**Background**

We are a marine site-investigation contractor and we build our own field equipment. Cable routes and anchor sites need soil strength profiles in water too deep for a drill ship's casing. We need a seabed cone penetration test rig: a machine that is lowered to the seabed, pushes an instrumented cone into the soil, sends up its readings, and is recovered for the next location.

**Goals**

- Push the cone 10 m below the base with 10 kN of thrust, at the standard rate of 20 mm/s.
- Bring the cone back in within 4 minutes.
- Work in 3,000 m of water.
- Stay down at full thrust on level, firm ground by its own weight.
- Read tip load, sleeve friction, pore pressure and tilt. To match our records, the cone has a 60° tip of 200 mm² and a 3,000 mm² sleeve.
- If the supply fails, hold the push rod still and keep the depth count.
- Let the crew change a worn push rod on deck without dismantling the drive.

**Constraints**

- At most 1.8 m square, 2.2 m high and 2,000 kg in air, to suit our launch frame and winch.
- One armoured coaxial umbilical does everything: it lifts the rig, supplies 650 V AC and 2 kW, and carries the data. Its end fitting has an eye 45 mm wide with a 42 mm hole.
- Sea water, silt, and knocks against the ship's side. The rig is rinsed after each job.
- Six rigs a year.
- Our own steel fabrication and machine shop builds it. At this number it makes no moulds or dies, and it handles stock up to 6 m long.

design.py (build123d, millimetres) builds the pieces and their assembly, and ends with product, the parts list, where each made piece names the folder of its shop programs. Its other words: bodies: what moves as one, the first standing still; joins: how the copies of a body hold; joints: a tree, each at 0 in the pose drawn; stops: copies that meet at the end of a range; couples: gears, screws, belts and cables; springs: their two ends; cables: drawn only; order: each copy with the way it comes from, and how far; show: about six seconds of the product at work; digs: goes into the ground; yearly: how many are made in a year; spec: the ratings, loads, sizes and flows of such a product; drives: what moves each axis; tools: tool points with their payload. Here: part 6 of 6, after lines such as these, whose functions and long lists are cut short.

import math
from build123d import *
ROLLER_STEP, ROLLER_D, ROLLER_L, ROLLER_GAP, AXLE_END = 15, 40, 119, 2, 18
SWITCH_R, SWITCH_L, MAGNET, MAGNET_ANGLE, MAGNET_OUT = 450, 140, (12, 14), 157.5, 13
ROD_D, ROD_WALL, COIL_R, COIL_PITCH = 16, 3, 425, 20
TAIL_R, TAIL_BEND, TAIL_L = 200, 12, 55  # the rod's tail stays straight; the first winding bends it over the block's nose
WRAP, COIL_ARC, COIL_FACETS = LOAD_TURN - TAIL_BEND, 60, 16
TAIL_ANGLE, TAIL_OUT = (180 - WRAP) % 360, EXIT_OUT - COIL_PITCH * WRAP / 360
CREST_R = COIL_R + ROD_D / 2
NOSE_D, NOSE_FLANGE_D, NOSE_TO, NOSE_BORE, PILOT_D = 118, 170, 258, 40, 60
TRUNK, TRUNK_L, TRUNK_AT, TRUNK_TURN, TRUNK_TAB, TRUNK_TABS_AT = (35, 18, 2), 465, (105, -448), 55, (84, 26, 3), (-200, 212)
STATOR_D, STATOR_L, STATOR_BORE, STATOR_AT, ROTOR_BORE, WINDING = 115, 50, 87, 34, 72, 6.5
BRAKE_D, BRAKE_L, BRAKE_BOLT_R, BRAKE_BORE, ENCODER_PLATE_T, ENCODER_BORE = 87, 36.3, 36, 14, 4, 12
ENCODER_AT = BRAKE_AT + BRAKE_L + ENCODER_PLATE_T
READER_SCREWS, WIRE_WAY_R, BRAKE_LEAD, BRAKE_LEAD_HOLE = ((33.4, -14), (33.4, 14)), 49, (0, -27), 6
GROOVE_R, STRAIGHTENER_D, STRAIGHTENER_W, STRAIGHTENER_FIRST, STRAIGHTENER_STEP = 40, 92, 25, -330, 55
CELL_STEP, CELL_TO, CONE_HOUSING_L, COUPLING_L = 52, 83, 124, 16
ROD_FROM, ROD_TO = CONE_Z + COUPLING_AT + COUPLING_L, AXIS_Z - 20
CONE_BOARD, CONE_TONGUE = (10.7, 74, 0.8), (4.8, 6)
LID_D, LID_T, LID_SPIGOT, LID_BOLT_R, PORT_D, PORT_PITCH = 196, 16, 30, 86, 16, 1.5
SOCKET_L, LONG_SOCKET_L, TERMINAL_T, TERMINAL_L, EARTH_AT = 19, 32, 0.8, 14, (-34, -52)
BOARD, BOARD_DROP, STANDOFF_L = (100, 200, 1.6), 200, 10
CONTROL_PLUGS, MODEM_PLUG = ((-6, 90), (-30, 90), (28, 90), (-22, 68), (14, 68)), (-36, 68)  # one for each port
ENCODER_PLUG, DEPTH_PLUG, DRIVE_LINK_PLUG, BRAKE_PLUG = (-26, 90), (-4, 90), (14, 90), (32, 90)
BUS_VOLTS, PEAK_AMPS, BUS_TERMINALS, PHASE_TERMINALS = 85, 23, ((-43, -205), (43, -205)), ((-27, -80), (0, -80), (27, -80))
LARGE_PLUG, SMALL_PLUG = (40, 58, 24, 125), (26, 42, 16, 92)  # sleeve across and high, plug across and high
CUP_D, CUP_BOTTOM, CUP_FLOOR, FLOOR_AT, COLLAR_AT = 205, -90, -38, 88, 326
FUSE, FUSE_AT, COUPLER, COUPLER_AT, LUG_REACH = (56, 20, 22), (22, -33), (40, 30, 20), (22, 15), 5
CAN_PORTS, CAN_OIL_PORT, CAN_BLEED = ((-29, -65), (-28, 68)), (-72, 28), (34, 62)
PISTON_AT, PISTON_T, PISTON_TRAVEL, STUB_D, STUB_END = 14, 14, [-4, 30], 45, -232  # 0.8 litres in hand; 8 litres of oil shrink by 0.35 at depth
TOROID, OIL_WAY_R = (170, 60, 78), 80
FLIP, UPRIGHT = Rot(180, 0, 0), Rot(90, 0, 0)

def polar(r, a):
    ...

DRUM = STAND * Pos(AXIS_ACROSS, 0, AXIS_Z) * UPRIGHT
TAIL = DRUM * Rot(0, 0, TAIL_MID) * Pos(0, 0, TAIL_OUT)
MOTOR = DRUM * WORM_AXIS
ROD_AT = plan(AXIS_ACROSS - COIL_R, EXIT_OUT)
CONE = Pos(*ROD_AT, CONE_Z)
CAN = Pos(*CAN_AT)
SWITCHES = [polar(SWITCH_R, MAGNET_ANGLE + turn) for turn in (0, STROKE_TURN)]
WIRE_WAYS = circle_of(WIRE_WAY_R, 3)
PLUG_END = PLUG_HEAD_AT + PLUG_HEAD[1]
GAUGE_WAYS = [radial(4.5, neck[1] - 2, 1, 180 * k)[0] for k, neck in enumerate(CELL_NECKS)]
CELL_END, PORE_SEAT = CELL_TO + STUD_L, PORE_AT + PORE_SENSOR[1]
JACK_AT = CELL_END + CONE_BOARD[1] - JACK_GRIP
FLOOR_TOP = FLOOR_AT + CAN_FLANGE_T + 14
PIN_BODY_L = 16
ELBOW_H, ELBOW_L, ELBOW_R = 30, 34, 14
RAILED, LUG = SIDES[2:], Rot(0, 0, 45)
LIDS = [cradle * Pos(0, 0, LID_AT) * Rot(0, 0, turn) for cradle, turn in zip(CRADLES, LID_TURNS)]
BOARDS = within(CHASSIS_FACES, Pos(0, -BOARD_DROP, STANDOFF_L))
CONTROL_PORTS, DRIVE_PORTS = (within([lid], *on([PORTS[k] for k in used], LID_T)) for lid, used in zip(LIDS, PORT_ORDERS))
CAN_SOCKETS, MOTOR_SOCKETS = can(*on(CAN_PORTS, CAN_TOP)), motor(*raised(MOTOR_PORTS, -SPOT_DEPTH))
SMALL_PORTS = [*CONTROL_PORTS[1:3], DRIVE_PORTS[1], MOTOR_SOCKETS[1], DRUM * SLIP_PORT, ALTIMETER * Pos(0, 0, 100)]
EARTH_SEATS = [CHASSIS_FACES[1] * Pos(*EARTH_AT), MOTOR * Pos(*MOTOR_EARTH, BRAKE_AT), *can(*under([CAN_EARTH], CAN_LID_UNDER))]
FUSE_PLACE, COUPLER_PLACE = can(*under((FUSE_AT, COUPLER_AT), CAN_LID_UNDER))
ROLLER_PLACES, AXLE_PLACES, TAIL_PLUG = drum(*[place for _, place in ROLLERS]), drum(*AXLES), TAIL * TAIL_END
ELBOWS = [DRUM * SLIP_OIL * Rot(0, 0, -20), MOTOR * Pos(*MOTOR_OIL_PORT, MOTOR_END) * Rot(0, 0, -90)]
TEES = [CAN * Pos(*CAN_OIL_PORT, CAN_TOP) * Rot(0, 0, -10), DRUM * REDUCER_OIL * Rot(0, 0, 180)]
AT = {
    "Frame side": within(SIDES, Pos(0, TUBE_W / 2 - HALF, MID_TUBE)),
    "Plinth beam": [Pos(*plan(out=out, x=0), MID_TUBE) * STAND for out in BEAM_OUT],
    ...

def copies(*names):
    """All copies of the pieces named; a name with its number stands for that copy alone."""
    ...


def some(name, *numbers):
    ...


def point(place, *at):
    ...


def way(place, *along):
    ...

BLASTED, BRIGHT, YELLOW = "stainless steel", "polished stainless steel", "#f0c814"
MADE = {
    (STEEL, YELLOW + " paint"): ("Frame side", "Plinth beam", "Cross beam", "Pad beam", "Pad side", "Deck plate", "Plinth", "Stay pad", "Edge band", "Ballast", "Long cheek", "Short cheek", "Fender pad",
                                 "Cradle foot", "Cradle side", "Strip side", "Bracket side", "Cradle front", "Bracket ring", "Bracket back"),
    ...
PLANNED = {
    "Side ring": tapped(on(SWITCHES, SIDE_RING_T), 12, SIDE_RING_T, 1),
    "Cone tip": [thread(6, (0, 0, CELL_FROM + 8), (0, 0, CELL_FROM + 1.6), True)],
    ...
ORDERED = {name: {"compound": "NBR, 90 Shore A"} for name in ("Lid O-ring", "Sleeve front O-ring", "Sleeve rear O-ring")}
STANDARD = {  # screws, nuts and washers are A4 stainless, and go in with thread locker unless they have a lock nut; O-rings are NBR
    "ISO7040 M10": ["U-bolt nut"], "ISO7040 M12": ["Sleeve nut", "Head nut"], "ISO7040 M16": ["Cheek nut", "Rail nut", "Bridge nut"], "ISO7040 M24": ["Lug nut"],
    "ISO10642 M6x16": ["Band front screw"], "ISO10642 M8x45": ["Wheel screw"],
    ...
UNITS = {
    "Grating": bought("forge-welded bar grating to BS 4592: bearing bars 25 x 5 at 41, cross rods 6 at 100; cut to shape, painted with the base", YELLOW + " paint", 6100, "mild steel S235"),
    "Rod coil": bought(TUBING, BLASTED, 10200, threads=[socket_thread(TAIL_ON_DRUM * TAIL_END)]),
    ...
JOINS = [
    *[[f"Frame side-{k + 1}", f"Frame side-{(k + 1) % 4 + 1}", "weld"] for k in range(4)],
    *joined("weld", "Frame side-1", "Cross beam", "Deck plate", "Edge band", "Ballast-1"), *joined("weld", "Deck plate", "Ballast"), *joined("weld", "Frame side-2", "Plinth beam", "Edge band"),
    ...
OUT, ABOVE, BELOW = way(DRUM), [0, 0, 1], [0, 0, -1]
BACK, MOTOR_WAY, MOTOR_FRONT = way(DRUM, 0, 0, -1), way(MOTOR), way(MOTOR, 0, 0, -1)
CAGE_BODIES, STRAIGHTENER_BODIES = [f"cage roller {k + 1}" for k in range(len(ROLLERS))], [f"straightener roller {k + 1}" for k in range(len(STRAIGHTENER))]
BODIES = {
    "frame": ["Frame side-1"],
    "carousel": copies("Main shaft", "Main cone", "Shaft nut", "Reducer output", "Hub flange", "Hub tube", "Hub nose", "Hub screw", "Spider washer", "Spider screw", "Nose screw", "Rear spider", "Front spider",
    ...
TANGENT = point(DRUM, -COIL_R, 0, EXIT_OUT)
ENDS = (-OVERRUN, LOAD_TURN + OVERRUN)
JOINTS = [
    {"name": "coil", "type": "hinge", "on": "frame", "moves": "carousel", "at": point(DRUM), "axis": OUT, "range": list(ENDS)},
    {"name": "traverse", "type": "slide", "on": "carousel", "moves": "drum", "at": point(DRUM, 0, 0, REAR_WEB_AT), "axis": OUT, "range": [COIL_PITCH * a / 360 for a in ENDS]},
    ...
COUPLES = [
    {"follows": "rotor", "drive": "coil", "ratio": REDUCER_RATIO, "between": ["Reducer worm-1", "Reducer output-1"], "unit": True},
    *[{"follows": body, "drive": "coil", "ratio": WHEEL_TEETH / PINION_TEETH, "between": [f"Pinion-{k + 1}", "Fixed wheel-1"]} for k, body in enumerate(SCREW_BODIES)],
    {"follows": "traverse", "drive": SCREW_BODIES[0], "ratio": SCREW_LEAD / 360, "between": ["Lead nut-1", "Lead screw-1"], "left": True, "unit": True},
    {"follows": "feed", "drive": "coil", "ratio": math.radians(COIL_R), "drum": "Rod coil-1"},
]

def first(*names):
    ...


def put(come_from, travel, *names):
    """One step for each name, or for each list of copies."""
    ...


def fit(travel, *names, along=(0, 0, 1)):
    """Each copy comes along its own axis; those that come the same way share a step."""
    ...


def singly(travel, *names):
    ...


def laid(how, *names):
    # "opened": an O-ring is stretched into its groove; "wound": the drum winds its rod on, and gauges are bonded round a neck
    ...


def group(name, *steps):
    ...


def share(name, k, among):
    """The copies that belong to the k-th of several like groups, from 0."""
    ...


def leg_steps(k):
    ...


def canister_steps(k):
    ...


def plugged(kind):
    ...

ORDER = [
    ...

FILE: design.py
    # With the stop bar at home, the screws are turned until the rim stands on three 7 mm blocks on the rear spider, and the pinions mesh at the nearest tooth.
    # The hub's screws draw it onto its spring pins
    *put(OUT, 350, "@carousel", "Hub screw"), *put(OUT, 100, "@front spider", "Nose screw", "Shaft cap", "Cap screw", share("Bar washer", 0, 2), share("Bar bolt", 0, 2)),
    *put(OUT, 100, copies("Slip ring rotor", "Slip ring case"), "Slip ring screw"), *fit(30, copies("Bleed plug")[-1:]),
    *group("stay", first("Stay foot"), put(ABOVE, 30, "Stay", "Stay lug")), *put(OUT, 200, "@stay"), *fit(40, "Stay screw"),
    *group("trunk", first("Trunk"), put(BELOW, 20, "Trunk tab")), *put(ABOVE, 100, "@trunk", "Trunk screw"),
    # The canisters and the black can
    *canister_steps(1), *canister_steps(0),
    *group("bracket", first("Bracket back"), put([0, -1, 0], 30, "Bracket ring")), *put([0, -1, 0], 100, "@bracket"), *fit(40, "Bracket washer", "Bracket bolt"),
    *group("piston", first("Piston"), put(BELOW, 40, "Level rod"), laid("opened", "Piston O-ring")),
    *group("can floor", first("Can floor"), laid("opened", "Throat O-ring-1", "Barrel O-ring-1"), put(ABOVE, 200, "Transformer-1", "Transformer-2", "Transformer bolt")),
    *group("can collar", first("Can collar"), laid("opened", "Barrel O-ring-2")),
    *group("can lid", first("Can lid"), laid("opened", "Throat O-ring-2"), put(BELOW, 40, "Earth plate", "Fuse holder", "Line coupler", "Unit screw", "Earth terminal-3", "Earth screw-3"), singly(50, "Long socket")),
    *group("can", first("Compensator body"), put(ABOVE, 300, "Compensator spring", "@piston", "@can floor"), fit(40, "Can floor screw"), put(ABOVE, 300, "Can barrel", "Can barrel screw", "@can collar"),
           fit(40, "Can collar screw"), put(ABOVE, 60, "@can lid", "Can lid screw")),
    *put(ABOVE, 400, "@can"), *singly(30, "Can foot screw"), *fit(40, "Hose tee", "Fill valve", "Drain cock", "Hose elbow", some("Signal socket", 5, 6)),
    *plugged("Power"), *plugged("Signal"),
    # Legs, head and rails
    *[step for k in range(4) for step in leg_steps(k) + put(ABOVE, 300, f"@leg {k + 1}")], *fit(60, "Cheek washer", "Cheek bolt"), *singly(30, "Cheek nut"),
    *group("head", first("Head plate"), put(ABOVE, 50, "Lug pad", "Lug cheek")), *put(ABOVE, 100, "@head"), *put(ABOVE, 250, "Head washer", "Head bolt"), *singly(22, "Head nut"),
    *put(ABOVE, 150, "Lug sleeve"), *fit(150, "Lug washer", "Lug bolt", "Lug nut"),
    *[step for k in range(4) for step in group(f"rail {k + 1}", first(f"Rail-{k + 1}"), fit(200, share("Rail end", k, 4), along=(1, 0, 0))) + put(way(RAILED[k // 2], 0, -1, 0), 200, f"@rail {k + 1}")],
    *fit(60, "Rail washer", "Rail bolt"), *singly(30, "Rail nut"), *fit(150, "Leg fender", along=(1, 0, 0.3)), *fit(120, "Leg fender bolt"),
    # The rod comes straight. With the rig on its side and the drum at its loading turn, it slides tail first through the guide and the opened straightener into the tail block's eyes.
    # The key goes in from behind, and the motor winds the rod on. A worn rod is run out, sawn off below the block, and changed the same way
    *group("penetrator", first("Penetrator"), fit(20, "Penetrator O-ring", along=(0, 0, -1))),
    *group("tail plug", first("Tail plug"), laid("opened", "Cone O-ring-4"), put(way(TAIL_PLUG), 40, "@penetrator")),
    *group("coil", first("Rod coil"), put(way(TAIL_PLUG), 40, "@tail plug"), put(BACK, 40, "Tail key")), *laid("wound", "@coil"),
    {"put": copies("Key screw"), "path": [way(TAIL, -150, 0, 0), way(TAIL, 0, 100, 0), way(DRUM, 0, 0, 400)]},
    *group("pore sensor", first("Pore pressure sensor"), laid("opened", "Sensor O-ring")), *group("seal collar", first("Seal collar"), laid("opened", "Sleeve front O-ring")),
    *group("cone", first("Load cell"), laid("wound", "Strain gauges"), laid("opened", "Collar O-ring", "Sleeve rear O-ring", "Cone O-ring-1"),
           put(BELOW, 100, "@pore sensor", "Friction sleeve", "@seal collar", "Filter", "Cone tip"), put(ABOVE, 150, "Cone board", "Cone jack", "Cone housing")),
    *group("rod", first("Rod coupling"), laid("opened", "Cone O-ring-2", "Cone O-ring-3"), put(ABOVE, 50, "Rod"), put(BELOW, 50, "Plug cushion", "Rod plug", "@cone")), *put(BELOW, 950, "@rod"),
]


def tip(place, high):
    return point(place, 0, 0, high), way(place)


def tail(place, angle=0):
    return tip(place * Rot(0, 0, angle) * Pos(0, 0, ELBOW_H) * Rot(0, 90, 0), ELBOW_L)


def inner(socket, length=SOCKET_L):
    return tip(socket * FLIP, length)


def lead(d, start, *points, end=None, finish="black rubber", bodies=("frame", "frame")):
    """A cable from one terminal to another; each is a point and the way in which a cable leaves it."""
    line = [Vector(*p) for p in (start[0], *points, *([end[0]] if end else []))]
    ways = [Vector(*start[1])] + [(c - b).normalized() + (b - a).normalized() for a, b, c in zip(line, line[1:], line[2:])] + [-Vector(*end[1]) if end else line[-1] - line[-2]]
    return {"d": d, "finish": finish, "through": [[bodies[2 * k >= len(line)], [round(v, 2) for v in p], [round(v, 4) for v in w.normalized()]] for k, (p, w) in enumerate(zip(line, ways))]}


def through(place, *points):
    return [point(place, *p) for p in points]


def tie(at, along, r, *tail):
    """A cable tie round what runs through a point, and the points of its tail."""
    place = Location(Plane(at, z_dir=along))
    loop = through(place, *[(*polar(r, a), a / 120) for a in range(0, 361, 45)])
    return lead(2.5, (loop[0], way(place, 0, 1, 0)), *loop[1:], *tail, finish="black plastic")


def below_lid(port):
    return through(port * FLIP, (0, 0, LID_SPIGOT + 4), (0, 0, LID_T + LID_SPIGOT + 2))


def to_board(d, port, board, at):
    return lead(d, inner(port), *below_lid(port), point(board, at[0], at[1] + 40, 42), end=tip(board * Pos(*at), BOARD[2] + 7), finish=WIRE)


LINK_PLUG, END_PLUG, ALTIMETER_PLUG = (tip(CONTROL_PORTS[k], LARGE_PLUG[3]) for k in (3, 0, 4))
HOME_PLUG, CONE_PLUG = (tip(CONTROL_PORTS[k], SMALL_PLUG[3]) for k in (1, 2))
SWITCH_ENDS = [tip(p * FLIP, SWITCH_L) for p in AT["Reed switch"]]
TRUNK_LINE = [point(AT["Trunk"][0], s * TRUNK_L / 2, 0, 0) for s in (-1.08, -1, -0.85, 0, 0.85, 1, 1.06)]
CLEAR_HOSE, WIRE, EARTH = "#cfd3c4 plastic", "red plastic", "green plastic"
INLET, OUTLET = (inner(socket, LONG_SOCKET_L) for socket in CAN_SOCKETS)
FUSE_ENDS, COUPLER_ENDS = ([tip(place * Pos(s * 12, 0), size[2]) for s in (-1, 1)] for place, size in ((FUSE_PLACE, FUSE), (COUPLER_PLACE, COUPLER)))
WINDINGS = [tip(CAN * Pos(*at), FLOOR_TOP + 2 * TOROID[2]) for at in (*CAN_PORTS, (52, -40))]
EARTH_ENDS = [tip(seat * Pos(0, 0, 2) * Rot(-90, 0, 0), TERMINAL_L) for seat in EARTH_SEATS]
CONE_PADS, JACK_PADS = CELL_END + 2, JACK_AT - 2
COIL_LINE = [point(DRUM, *polar(COIL_R, TAIL_ANGLE + a), TAIL_OUT + COIL_PITCH * a / 360) for a in (*range(0, WRAP - 10, 15), WRAP)]

# Umbilical: 650 V AC, 3.1 A, one coaxial cable with frequency-shift data on it; its armour is the earth. The deck's stop button cuts it, and the brake then closes.
# Black can: behind a 4 A fuse, two 1 kVA transformers in parallel give 60 V AC, 33 A, to the drive canister on four cores; earth and the coupler's data pair go with them.
# Earth: its own screws on the can's earth plate, on the drive chassis, and in the motor, which is bolted to the frame.
# Drive board: 85 V bus from the rectifier, 26 mF, 72 V and 5 V of ripple at full power; three-phase bridge for the motor (20 A rated, 23 A peak).
# The bus charges through 44 ohm (2.3 A at most), which a relay shorts after 5 s. It idles at up to 100 V on a long umbilical, and a quick stop's 46 J lift that to 116 V;
# at 125 V the bridge shorts the motor, a diode clamps from 133 V, and all that hangs on the bus bears 160 V or more.
# Converters for 36 to 160 V give 24 V 1.6 A for the brake (0.8 A), and 12 V 1.6 A for gates, relay and link; 5 V for Hall sensors, depth sensor and the encoder, which speaks RS-485 and keeps its count through a power cut.
# Control board: 12 V and CAN by the link; modem, tilt sensor, inputs of both reed switches, RS-485 and supply for altimeter and cone.
# Each reed switch opens at its end of the stroke only, and a broken lead reads the same; the home tooth stands 18 mm of rod behind its switch.
# Only to change the rod does the drum creep on past the far switch, by the encoder, to its loading turn; the far tooth stands 18 mm behind that. A push also ends when the frame begins to tilt.
# Cone board: 5 V and RS-485 through slip ring, hub and rod; two 24-bit converters read both gauge bridges and the pore pressure.
CABLES = [
    # The rod itself, where it has left the coil
    {"d": ROD_D, "finish": BLASTED, "through": [["frame", TANGENT, BELOW], ["cone", [*ROD_AT, ROD_TO], BELOW]]},
    # Deck lead, power, link
    lead(9, tip(CAN_SOCKETS[0], LARGE_PLUG[3]), (-530, -595, 920), (-490, -570, 945), (-445, -560, 910), (-405, -585, 865), (-390, -660, 825), (-408, -692, 745), (-410, -712, 650), (-385, -730, 525),
         (-320, -760, 400), (-265, -790, 280), (-255, -815, 180), (-275, -830, 70), (-350, -840, 6), (-480, -800, 4.5)),
    lead(10, tip(CAN_SOCKETS[1], LARGE_PLUG[3]), (-550, -468, 925), (-590, -468, 955), (-645, -460, 942), (-675, -440, 895), (-655, -410, 840), (-605, -385, 812), (-555, -370, 835), (-545, -350, 885), (-565, -330, 900),
         end=tip(DRIVE_PORTS[0], LARGE_PLUG[3])),
    lead(10, LINK_PLUG, (-290, -550, 885), (-345, -530, 938), (-440, -515, 962), (-512, -512, 920), (-530, -520, 855), (-500, -528, 805), (-440, -540, 790), (-392, -500, 808), (-392, -440, 842),
         (-430, -370, 875), (-495, -305, 905), (-570, -283, 910), end=tip(DRIVE_PORTS[4], LARGE_PLUG[3])),
    # Motor with brake, and encoder with Hall sensors
    lead(11, tip(DRIVE_PORTS[3], LARGE_PLUG[3]), (-560, -225, 920), (-515, -175, 972), (-460, -110, 1000), (-400, -45, 995), (-335, 0, 970), end=tip(MOTOR_SOCKETS[0], LARGE_PLUG[3])),
    lead(7, tip(DRIVE_PORTS[1], SMALL_PLUG[3]), (-535, -238, 858), (-525, -190, 845), (-515, -150, 845), (-515, -125, 905), (-480, -110, 975), (-420, -50, 1030), (-350, 25, 1070), end=tip(MOTOR_SOCKETS[1], SMALL_PLUG[3])),
    # Altimeter and the two reed switches
    lead(8, ALTIMETER_PLUG, (-238, -528, 910), (-282, -490, 957), (-385, -420, 977), (-462, -370, 925), (-470, -345, 815), (-420, -325, 700), (-400, -270, 550), (-410, -165, 450), (-445, -60, 430), (-464, 40, 390),
         end=tip(SMALL_PORTS[-1], SMALL_PLUG[3])),
    lead(8, END_PLUG, (-232, -602, 895), (-255, -565, 920), (-290, -505, 850), (-325, -465, 780), (-385, -390, 735), (-420, -240, 720), (-462, -130, 725),
         *through(DRUM, (-560, -100, -170), (-400, 240, -160), (-150, 430, -165), (*SWITCHES[1], -120)), end=SWITCH_ENDS[1]),
    lead(6, HOME_PLUG, (-280, -595, 850), (-315, -555, 850), (-372, -410, 765), (-415, -240, 745), (-458, -128, 748), *through(DRUM, (-550, -150, -165), (-480, 20, -195), (-425, 150, -185)), end=SWITCH_ENDS[0]),
    # The cone's lead: to the slip ring, through the hub with slack for the traverse, and down the rod
    lead(8, CONE_PLUG, (-175, -570, 848), (-140, -560, 852), (-90, -545, 808), (-52, -530, 700), (-62, -520, 520), (-72, -515, 340), (-25, -520, 205), (80, -535, 150), (180, -460, 140), (265, -375, 120),
         (355, -330, 115), (445, -365, 106), (470, -440, 104), (400, -500, 104), (305, -485, 104), (250, -410, 108), (285, -305, 116), (385, -275, 116), (475, -330, 112), (490, -430, 112), (430, -512, 113),
         (340, -522, 114), (255, -480, 122), (232, -400, 140), (255, -255, 152), (274, -195, 205), (276, -192, 480), (278, -195, 680), end=tip(SMALL_PORTS[-2], SMALL_PLUG[3])),
    lead(7, tip(DRUM * FLIP, -NOSE_TO), *through(DRUM, (0, 0, 110), (*polar(20, 60), 55), (*polar(62, 60), 45), (68, 140, 28), (50, 235, 25), (-50, 240, 25), (-130, 155, 25), (-135, 85, 28), (-170, 20, 26),
         (-255, -80, 20)), *through(TAIL, (360, -140, 0), (389, -135, 0), (405, -119, 0), (414, -95, 0)), end=tip(AT["Penetrator"][0], 24), bodies=("carousel", "drum")),

    lead(4, tip(TAIL_PLUG * FLIP, 8 - PLUG_END), point(TAIL_PLUG, 0, 0, -TAIL_L), *COIL_LINE, bodies=("drum", "drum")),
    lead(4, ([*ROD_AT, ROD_TO], BELOW), end=tip(AT["Rod plug"][0], PIN_BODY_L), bodies=("cone", "cone")),
    *[lead(0.7, tip(CONE * Pos(x, -2) * FLIP, -JACK_AT), end=tip(CONE * Pos(x, 0, JACK_PADS) * UPRIGHT, CONE_BOARD[2] / 2), finish=WIRE, bodies=("cone", "cone")) for x in (-3.9, -1.3, 1.3, 3.9)],
    *[lead(0.8, tip(CONE * Pos(0, 0, CONE_PADS + 3) * turn, CONE_BOARD[2] / 2), *through(CONE, (0, 1.5 * side, CELL_END), (0, 1.3 * side, CELL_TO), (0, 0.5 * side, CELL_STEP)),
           end=tip(CONE * Pos(0, 0.5 * side), PORE_SEAT + 0.6), finish=WIRE, bodies=("cone", "cone")) for side, turn in ((-1, UPRIGHT), (1, Rot(-90, 0, 0)))],
    *[lead(0.7, tip(CONE * Pos(1.3 * (-1) ** k, 0, CONE_PADS) * UPRIGHT, CONE_BOARD[2] / 2), *through(CONE, (1.3 * (-1) ** k, -1.2, CELL_END - 2), (1.3 * (-1) ** k, -1, CELL_TO)),
           *through(CONE * hole, (-8, 0, -3.1), (-2, 0, -3), (-0.2, 0, -1.8), (0, 0, -0.2), (0.9, 0, 0.8), (2.2, 0, 0.7), (4, 0, 0.6)), finish=WIRE, bodies=("cone", "cone"))
      for k, hole in enumerate(GAUGE_WAYS)],
    # Inside the motor: phases, brake, encoder, Hall sensors, earth
    lead(6, inner(MOTOR_SOCKETS[0]), *through(MOTOR, (20, -22, 236), (-16, -38, 222), (*WIRE_WAYS[2], 195), (*WIRE_WAYS[2], 150)), end=tip(MOTOR * Pos(*WIRE_WAYS[2]), STATOR_AT + STATOR_L + WINDING), finish=WIRE),
    lead(3, inner(MOTOR_SOCKETS[0]), *through(MOTOR, (30, -18, 232), (10, -24, 220), (*BRAKE_LEAD, 204)), end=tip(MOTOR * Pos(*BRAKE_LEAD), ENCODER_AT - ENCODER_PLATE_T), finish=WIRE),
    lead(4, inner(MOTOR_SOCKETS[1]), *through(MOTOR, (33, 8, 232)), end=tip(MOTOR * Pos(28, 0), ENCODER_AT + 10), finish=WIRE),
    lead(3, inner(MOTOR_SOCKETS[1]), *through(MOTOR, (20, 22, 236), (-16, 38, 222), (*WIRE_WAYS[1], 195), (*WIRE_WAYS[1], 150)), end=tip(MOTOR * Pos(*WIRE_WAYS[1]), STATOR_AT + STATOR_L + WINDING), finish=WIRE),
    lead(2.5, inner(MOTOR_SOCKETS[0]), *through(MOTOR, (20, -6, 246), (-26, 14, 234), (-43, 24, 208), (-44, 27, 180), (-47, 23, 165)), end=EARTH_ENDS[1], finish=EARTH),
    # Inside the can and the canisters
    lead(3, INLET, *through(CAN, (-22, -58, 300), (-2, -42, 286)), end=FUSE_ENDS[0], finish=WIRE), lead(3, FUSE_ENDS[1], end=WINDINGS[2], finish=WIRE),
    lead(3, INLET, end=WINDINGS[0], finish="blue plastic"), lead(6, WINDINGS[1], end=OUTLET, finish=WIRE),
    lead(2, INLET, *through(CAN, (-27, -54, 298), (-10, -8, 286)), end=COUPLER_ENDS[0], finish=WIRE), lead(2, COUPLER_ENDS[1], *through(CAN, (20, 36, 288), (-18, 58, 298)), end=OUTLET, finish=WIRE),
    lead(3, INLET, *through(CAN, (-32, -62, 304), (-44, -50, 302), (-50, -36, 314)), end=EARTH_ENDS[2], finish=EARTH),
    lead(3, OUTLET, *through(CAN, (-33, 56, 300), (-58, 10, 294), (-66, -30, 302), (-57, -40, 313)), end=EARTH_ENDS[2], finish=EARTH),
    lead(3, inner(DRIVE_PORTS[0]), *below_lid(DRIVE_PORTS[0]), *through(LIDS[1], (-8, -22, -48), (-28, 18, -46)), end=EARTH_ENDS[0], finish=EARTH),
    lead(2.5, inner(DRIVE_PORTS[3]), *below_lid(DRIVE_PORTS[3]), *through(LIDS[1], (-39, 26, -48)), end=EARTH_ENDS[0], finish=EARTH),
    *[to_board(4, CONTROL_PORTS[k], BOARDS[0], at) for k, at in (*enumerate(CONTROL_PLUGS), (3, MODEM_PLUG))],
    *[to_board(4, DRIVE_PORTS[k], BOARDS[1], at) for k, at in ((1, ENCODER_PLUG), (2, DEPTH_PLUG), (4, DRIVE_LINK_PLUG), (3, BRAKE_PLUG), *[(3, at) for at in PHASE_TERMINALS])],
    lead(6, inner(DRIVE_PORTS[0]), *below_lid(DRIVE_PORTS[0]), end=tip(AT["Rectifier"][0] * Pos(10, 10), 22), finish=WIRE),
    *[lead(4, tip(AT["Rectifier"][0] * Pos(math.copysign(10, x), -10), 22), *through(BOARDS[1], (0.8 * x, 100, 50), (x, -50, 48), (x, -130, 44), (x, y + 25, 40)), end=tip(BOARDS[1] * Pos(x, y), BOARD[2] + 7), finish=WIRE)
      for x, y in BUS_TERMINALS],
    lead(3, inner(DRIVE_PORTS[0]), *below_lid(DRIVE_PORTS[0]), *through(LIDS[1], (-4, -41, -60), (-30, -34, -60)), *below_lid(DRIVE_PORTS[4])[::-1], end=inner(DRIVE_PORTS[4]), finish=WIRE),
    # Oil from the compensator to slip ring, reducer and motor
    lead(11, tail(TEES[0]), (-455, -542, 768), (-375, -600, 772), (-327, -675, 742), (-322, -703, 635), (-240, -706, 540), (-150, -708, 455), (-100, -700, 330), (-85, -690, 195), (-66, -684, 138), *TRUNK_LINE,
         (270, -212, 138), (283, -183, 205), (285, -180, 600), (292, -178, 735), (325, -176, 830), (357, -168, 920), (342, -167, 972), end=tail(ELBOWS[0]), finish=CLEAR_HOSE),
    lead(11, tail(TEES[0], 90), (-570, -432, 768), (-480, -422, 765), (-420, -415, 705), (-398, -395, 570), (-380, -300, 480), (-388, -160, 480), (-395, -40, 520), (-230, 140, 680), (-128, 203, 800), end=tail(TEES[1], 90), finish=CLEAR_HOSE),
    lead(11, tail(TEES[1]), (-200, 275, 900), (-330, 250, 870), (-450, 222, 880), end=tail(ELBOWS[1]), finish=CLEAR_HOSE),
    # Ties hold lead and hose to the stay, and the hose to the cradle's strips
    *[tie((x, -184, z), ABOVE, r) for x, z, r in ((276, 205, 18), (277, 500, 18), (279, 695, 19))],
    tie((-240, -706, 540), (1, 0, -1), 9, (-238, -716, 580), (-228, -714, 660), (-217, -712, 745)), tie((-90, -693, 240), ABOVE, 9, (-68, -668, 254), (-38, -640, 270)),
]


def pushed(turn, seconds):
    rollers = {**{body + ".turn": -turn * CREST_R / (ROLLER_D / 2) for body in CAGE_BODIES}, **{body: turn * COIL_R / GROOVE_R * (1 if k % 2 else -1) for k, body in enumerate(STRAIGHTENER_BODIES)}}
    return {"move": {"coil": turn, **{body: round(angle) for body, angle in rollers.items()}}, "seconds": seconds}


product = {
    "name": "Coiled-rod seabed cone penetration rig",
    "yearly": 6,
    "pieces": {
        **{name: {"folder": name.lower().replace(" ", "_"), "material": material, "finish": finish, **({"threads": PLANNED[name]} if name in PLANNED else {}), **ORDERED.get(name, {})}
           for (material, finish), names in MADE.items() for name in names},
        **{name: {"bought": size, **({} if size.startswith("ORING") else {"finish": BLASTED}), **ORDERED.get(name, {})} for size, names in STANDARD.items() for name in names},
        **UNITS,
    },
    "bodies": BODIES,
    "joins": JOINS,
    "joints": JOINTS,
    "stops": [{"joint": "coil", "at": at, "between": ["Stop bar-1", tooth]} for at, tooth in zip(ENDS, copies("Stop tooth"))],
    "couples": COUPLES,
    "springs": [{"copy": "Compensator spring-1", "from": ["frame", point(CAN, 0, 0, CUP_FLOOR)], "to": ["piston", point(CAN, 0, 0, PISTON_AT)]}],
    # 8.2 N m x 1400 x 0.62; full thrust asks 6200 N m, with the work of straightening and the cage's drag
    "drives": [{"joint": "coil", "by": ["Stator-1", "Rotor-1"], "rated": 7100, "peak": 8000, "speed": 6.7, "brake": True}],
    "tools": [{"on": "Cone tip-1", "at": point(CONE), "payload_kg": 1020}],
    "digs": BODIES["cone"],
    "cables": CABLES,
    "order": ORDER,
    "show": [pushed(90, 2.5), pushed(720, 2.5), pushed(0, 3)],
    "spec": {"size": [1602, 1602, 1963], "grams": 1725000, "volts": 650, "watts": 2000, "ip": 68, "loads": [{"joint": "coil", "newton_metres": 6200}]},
}
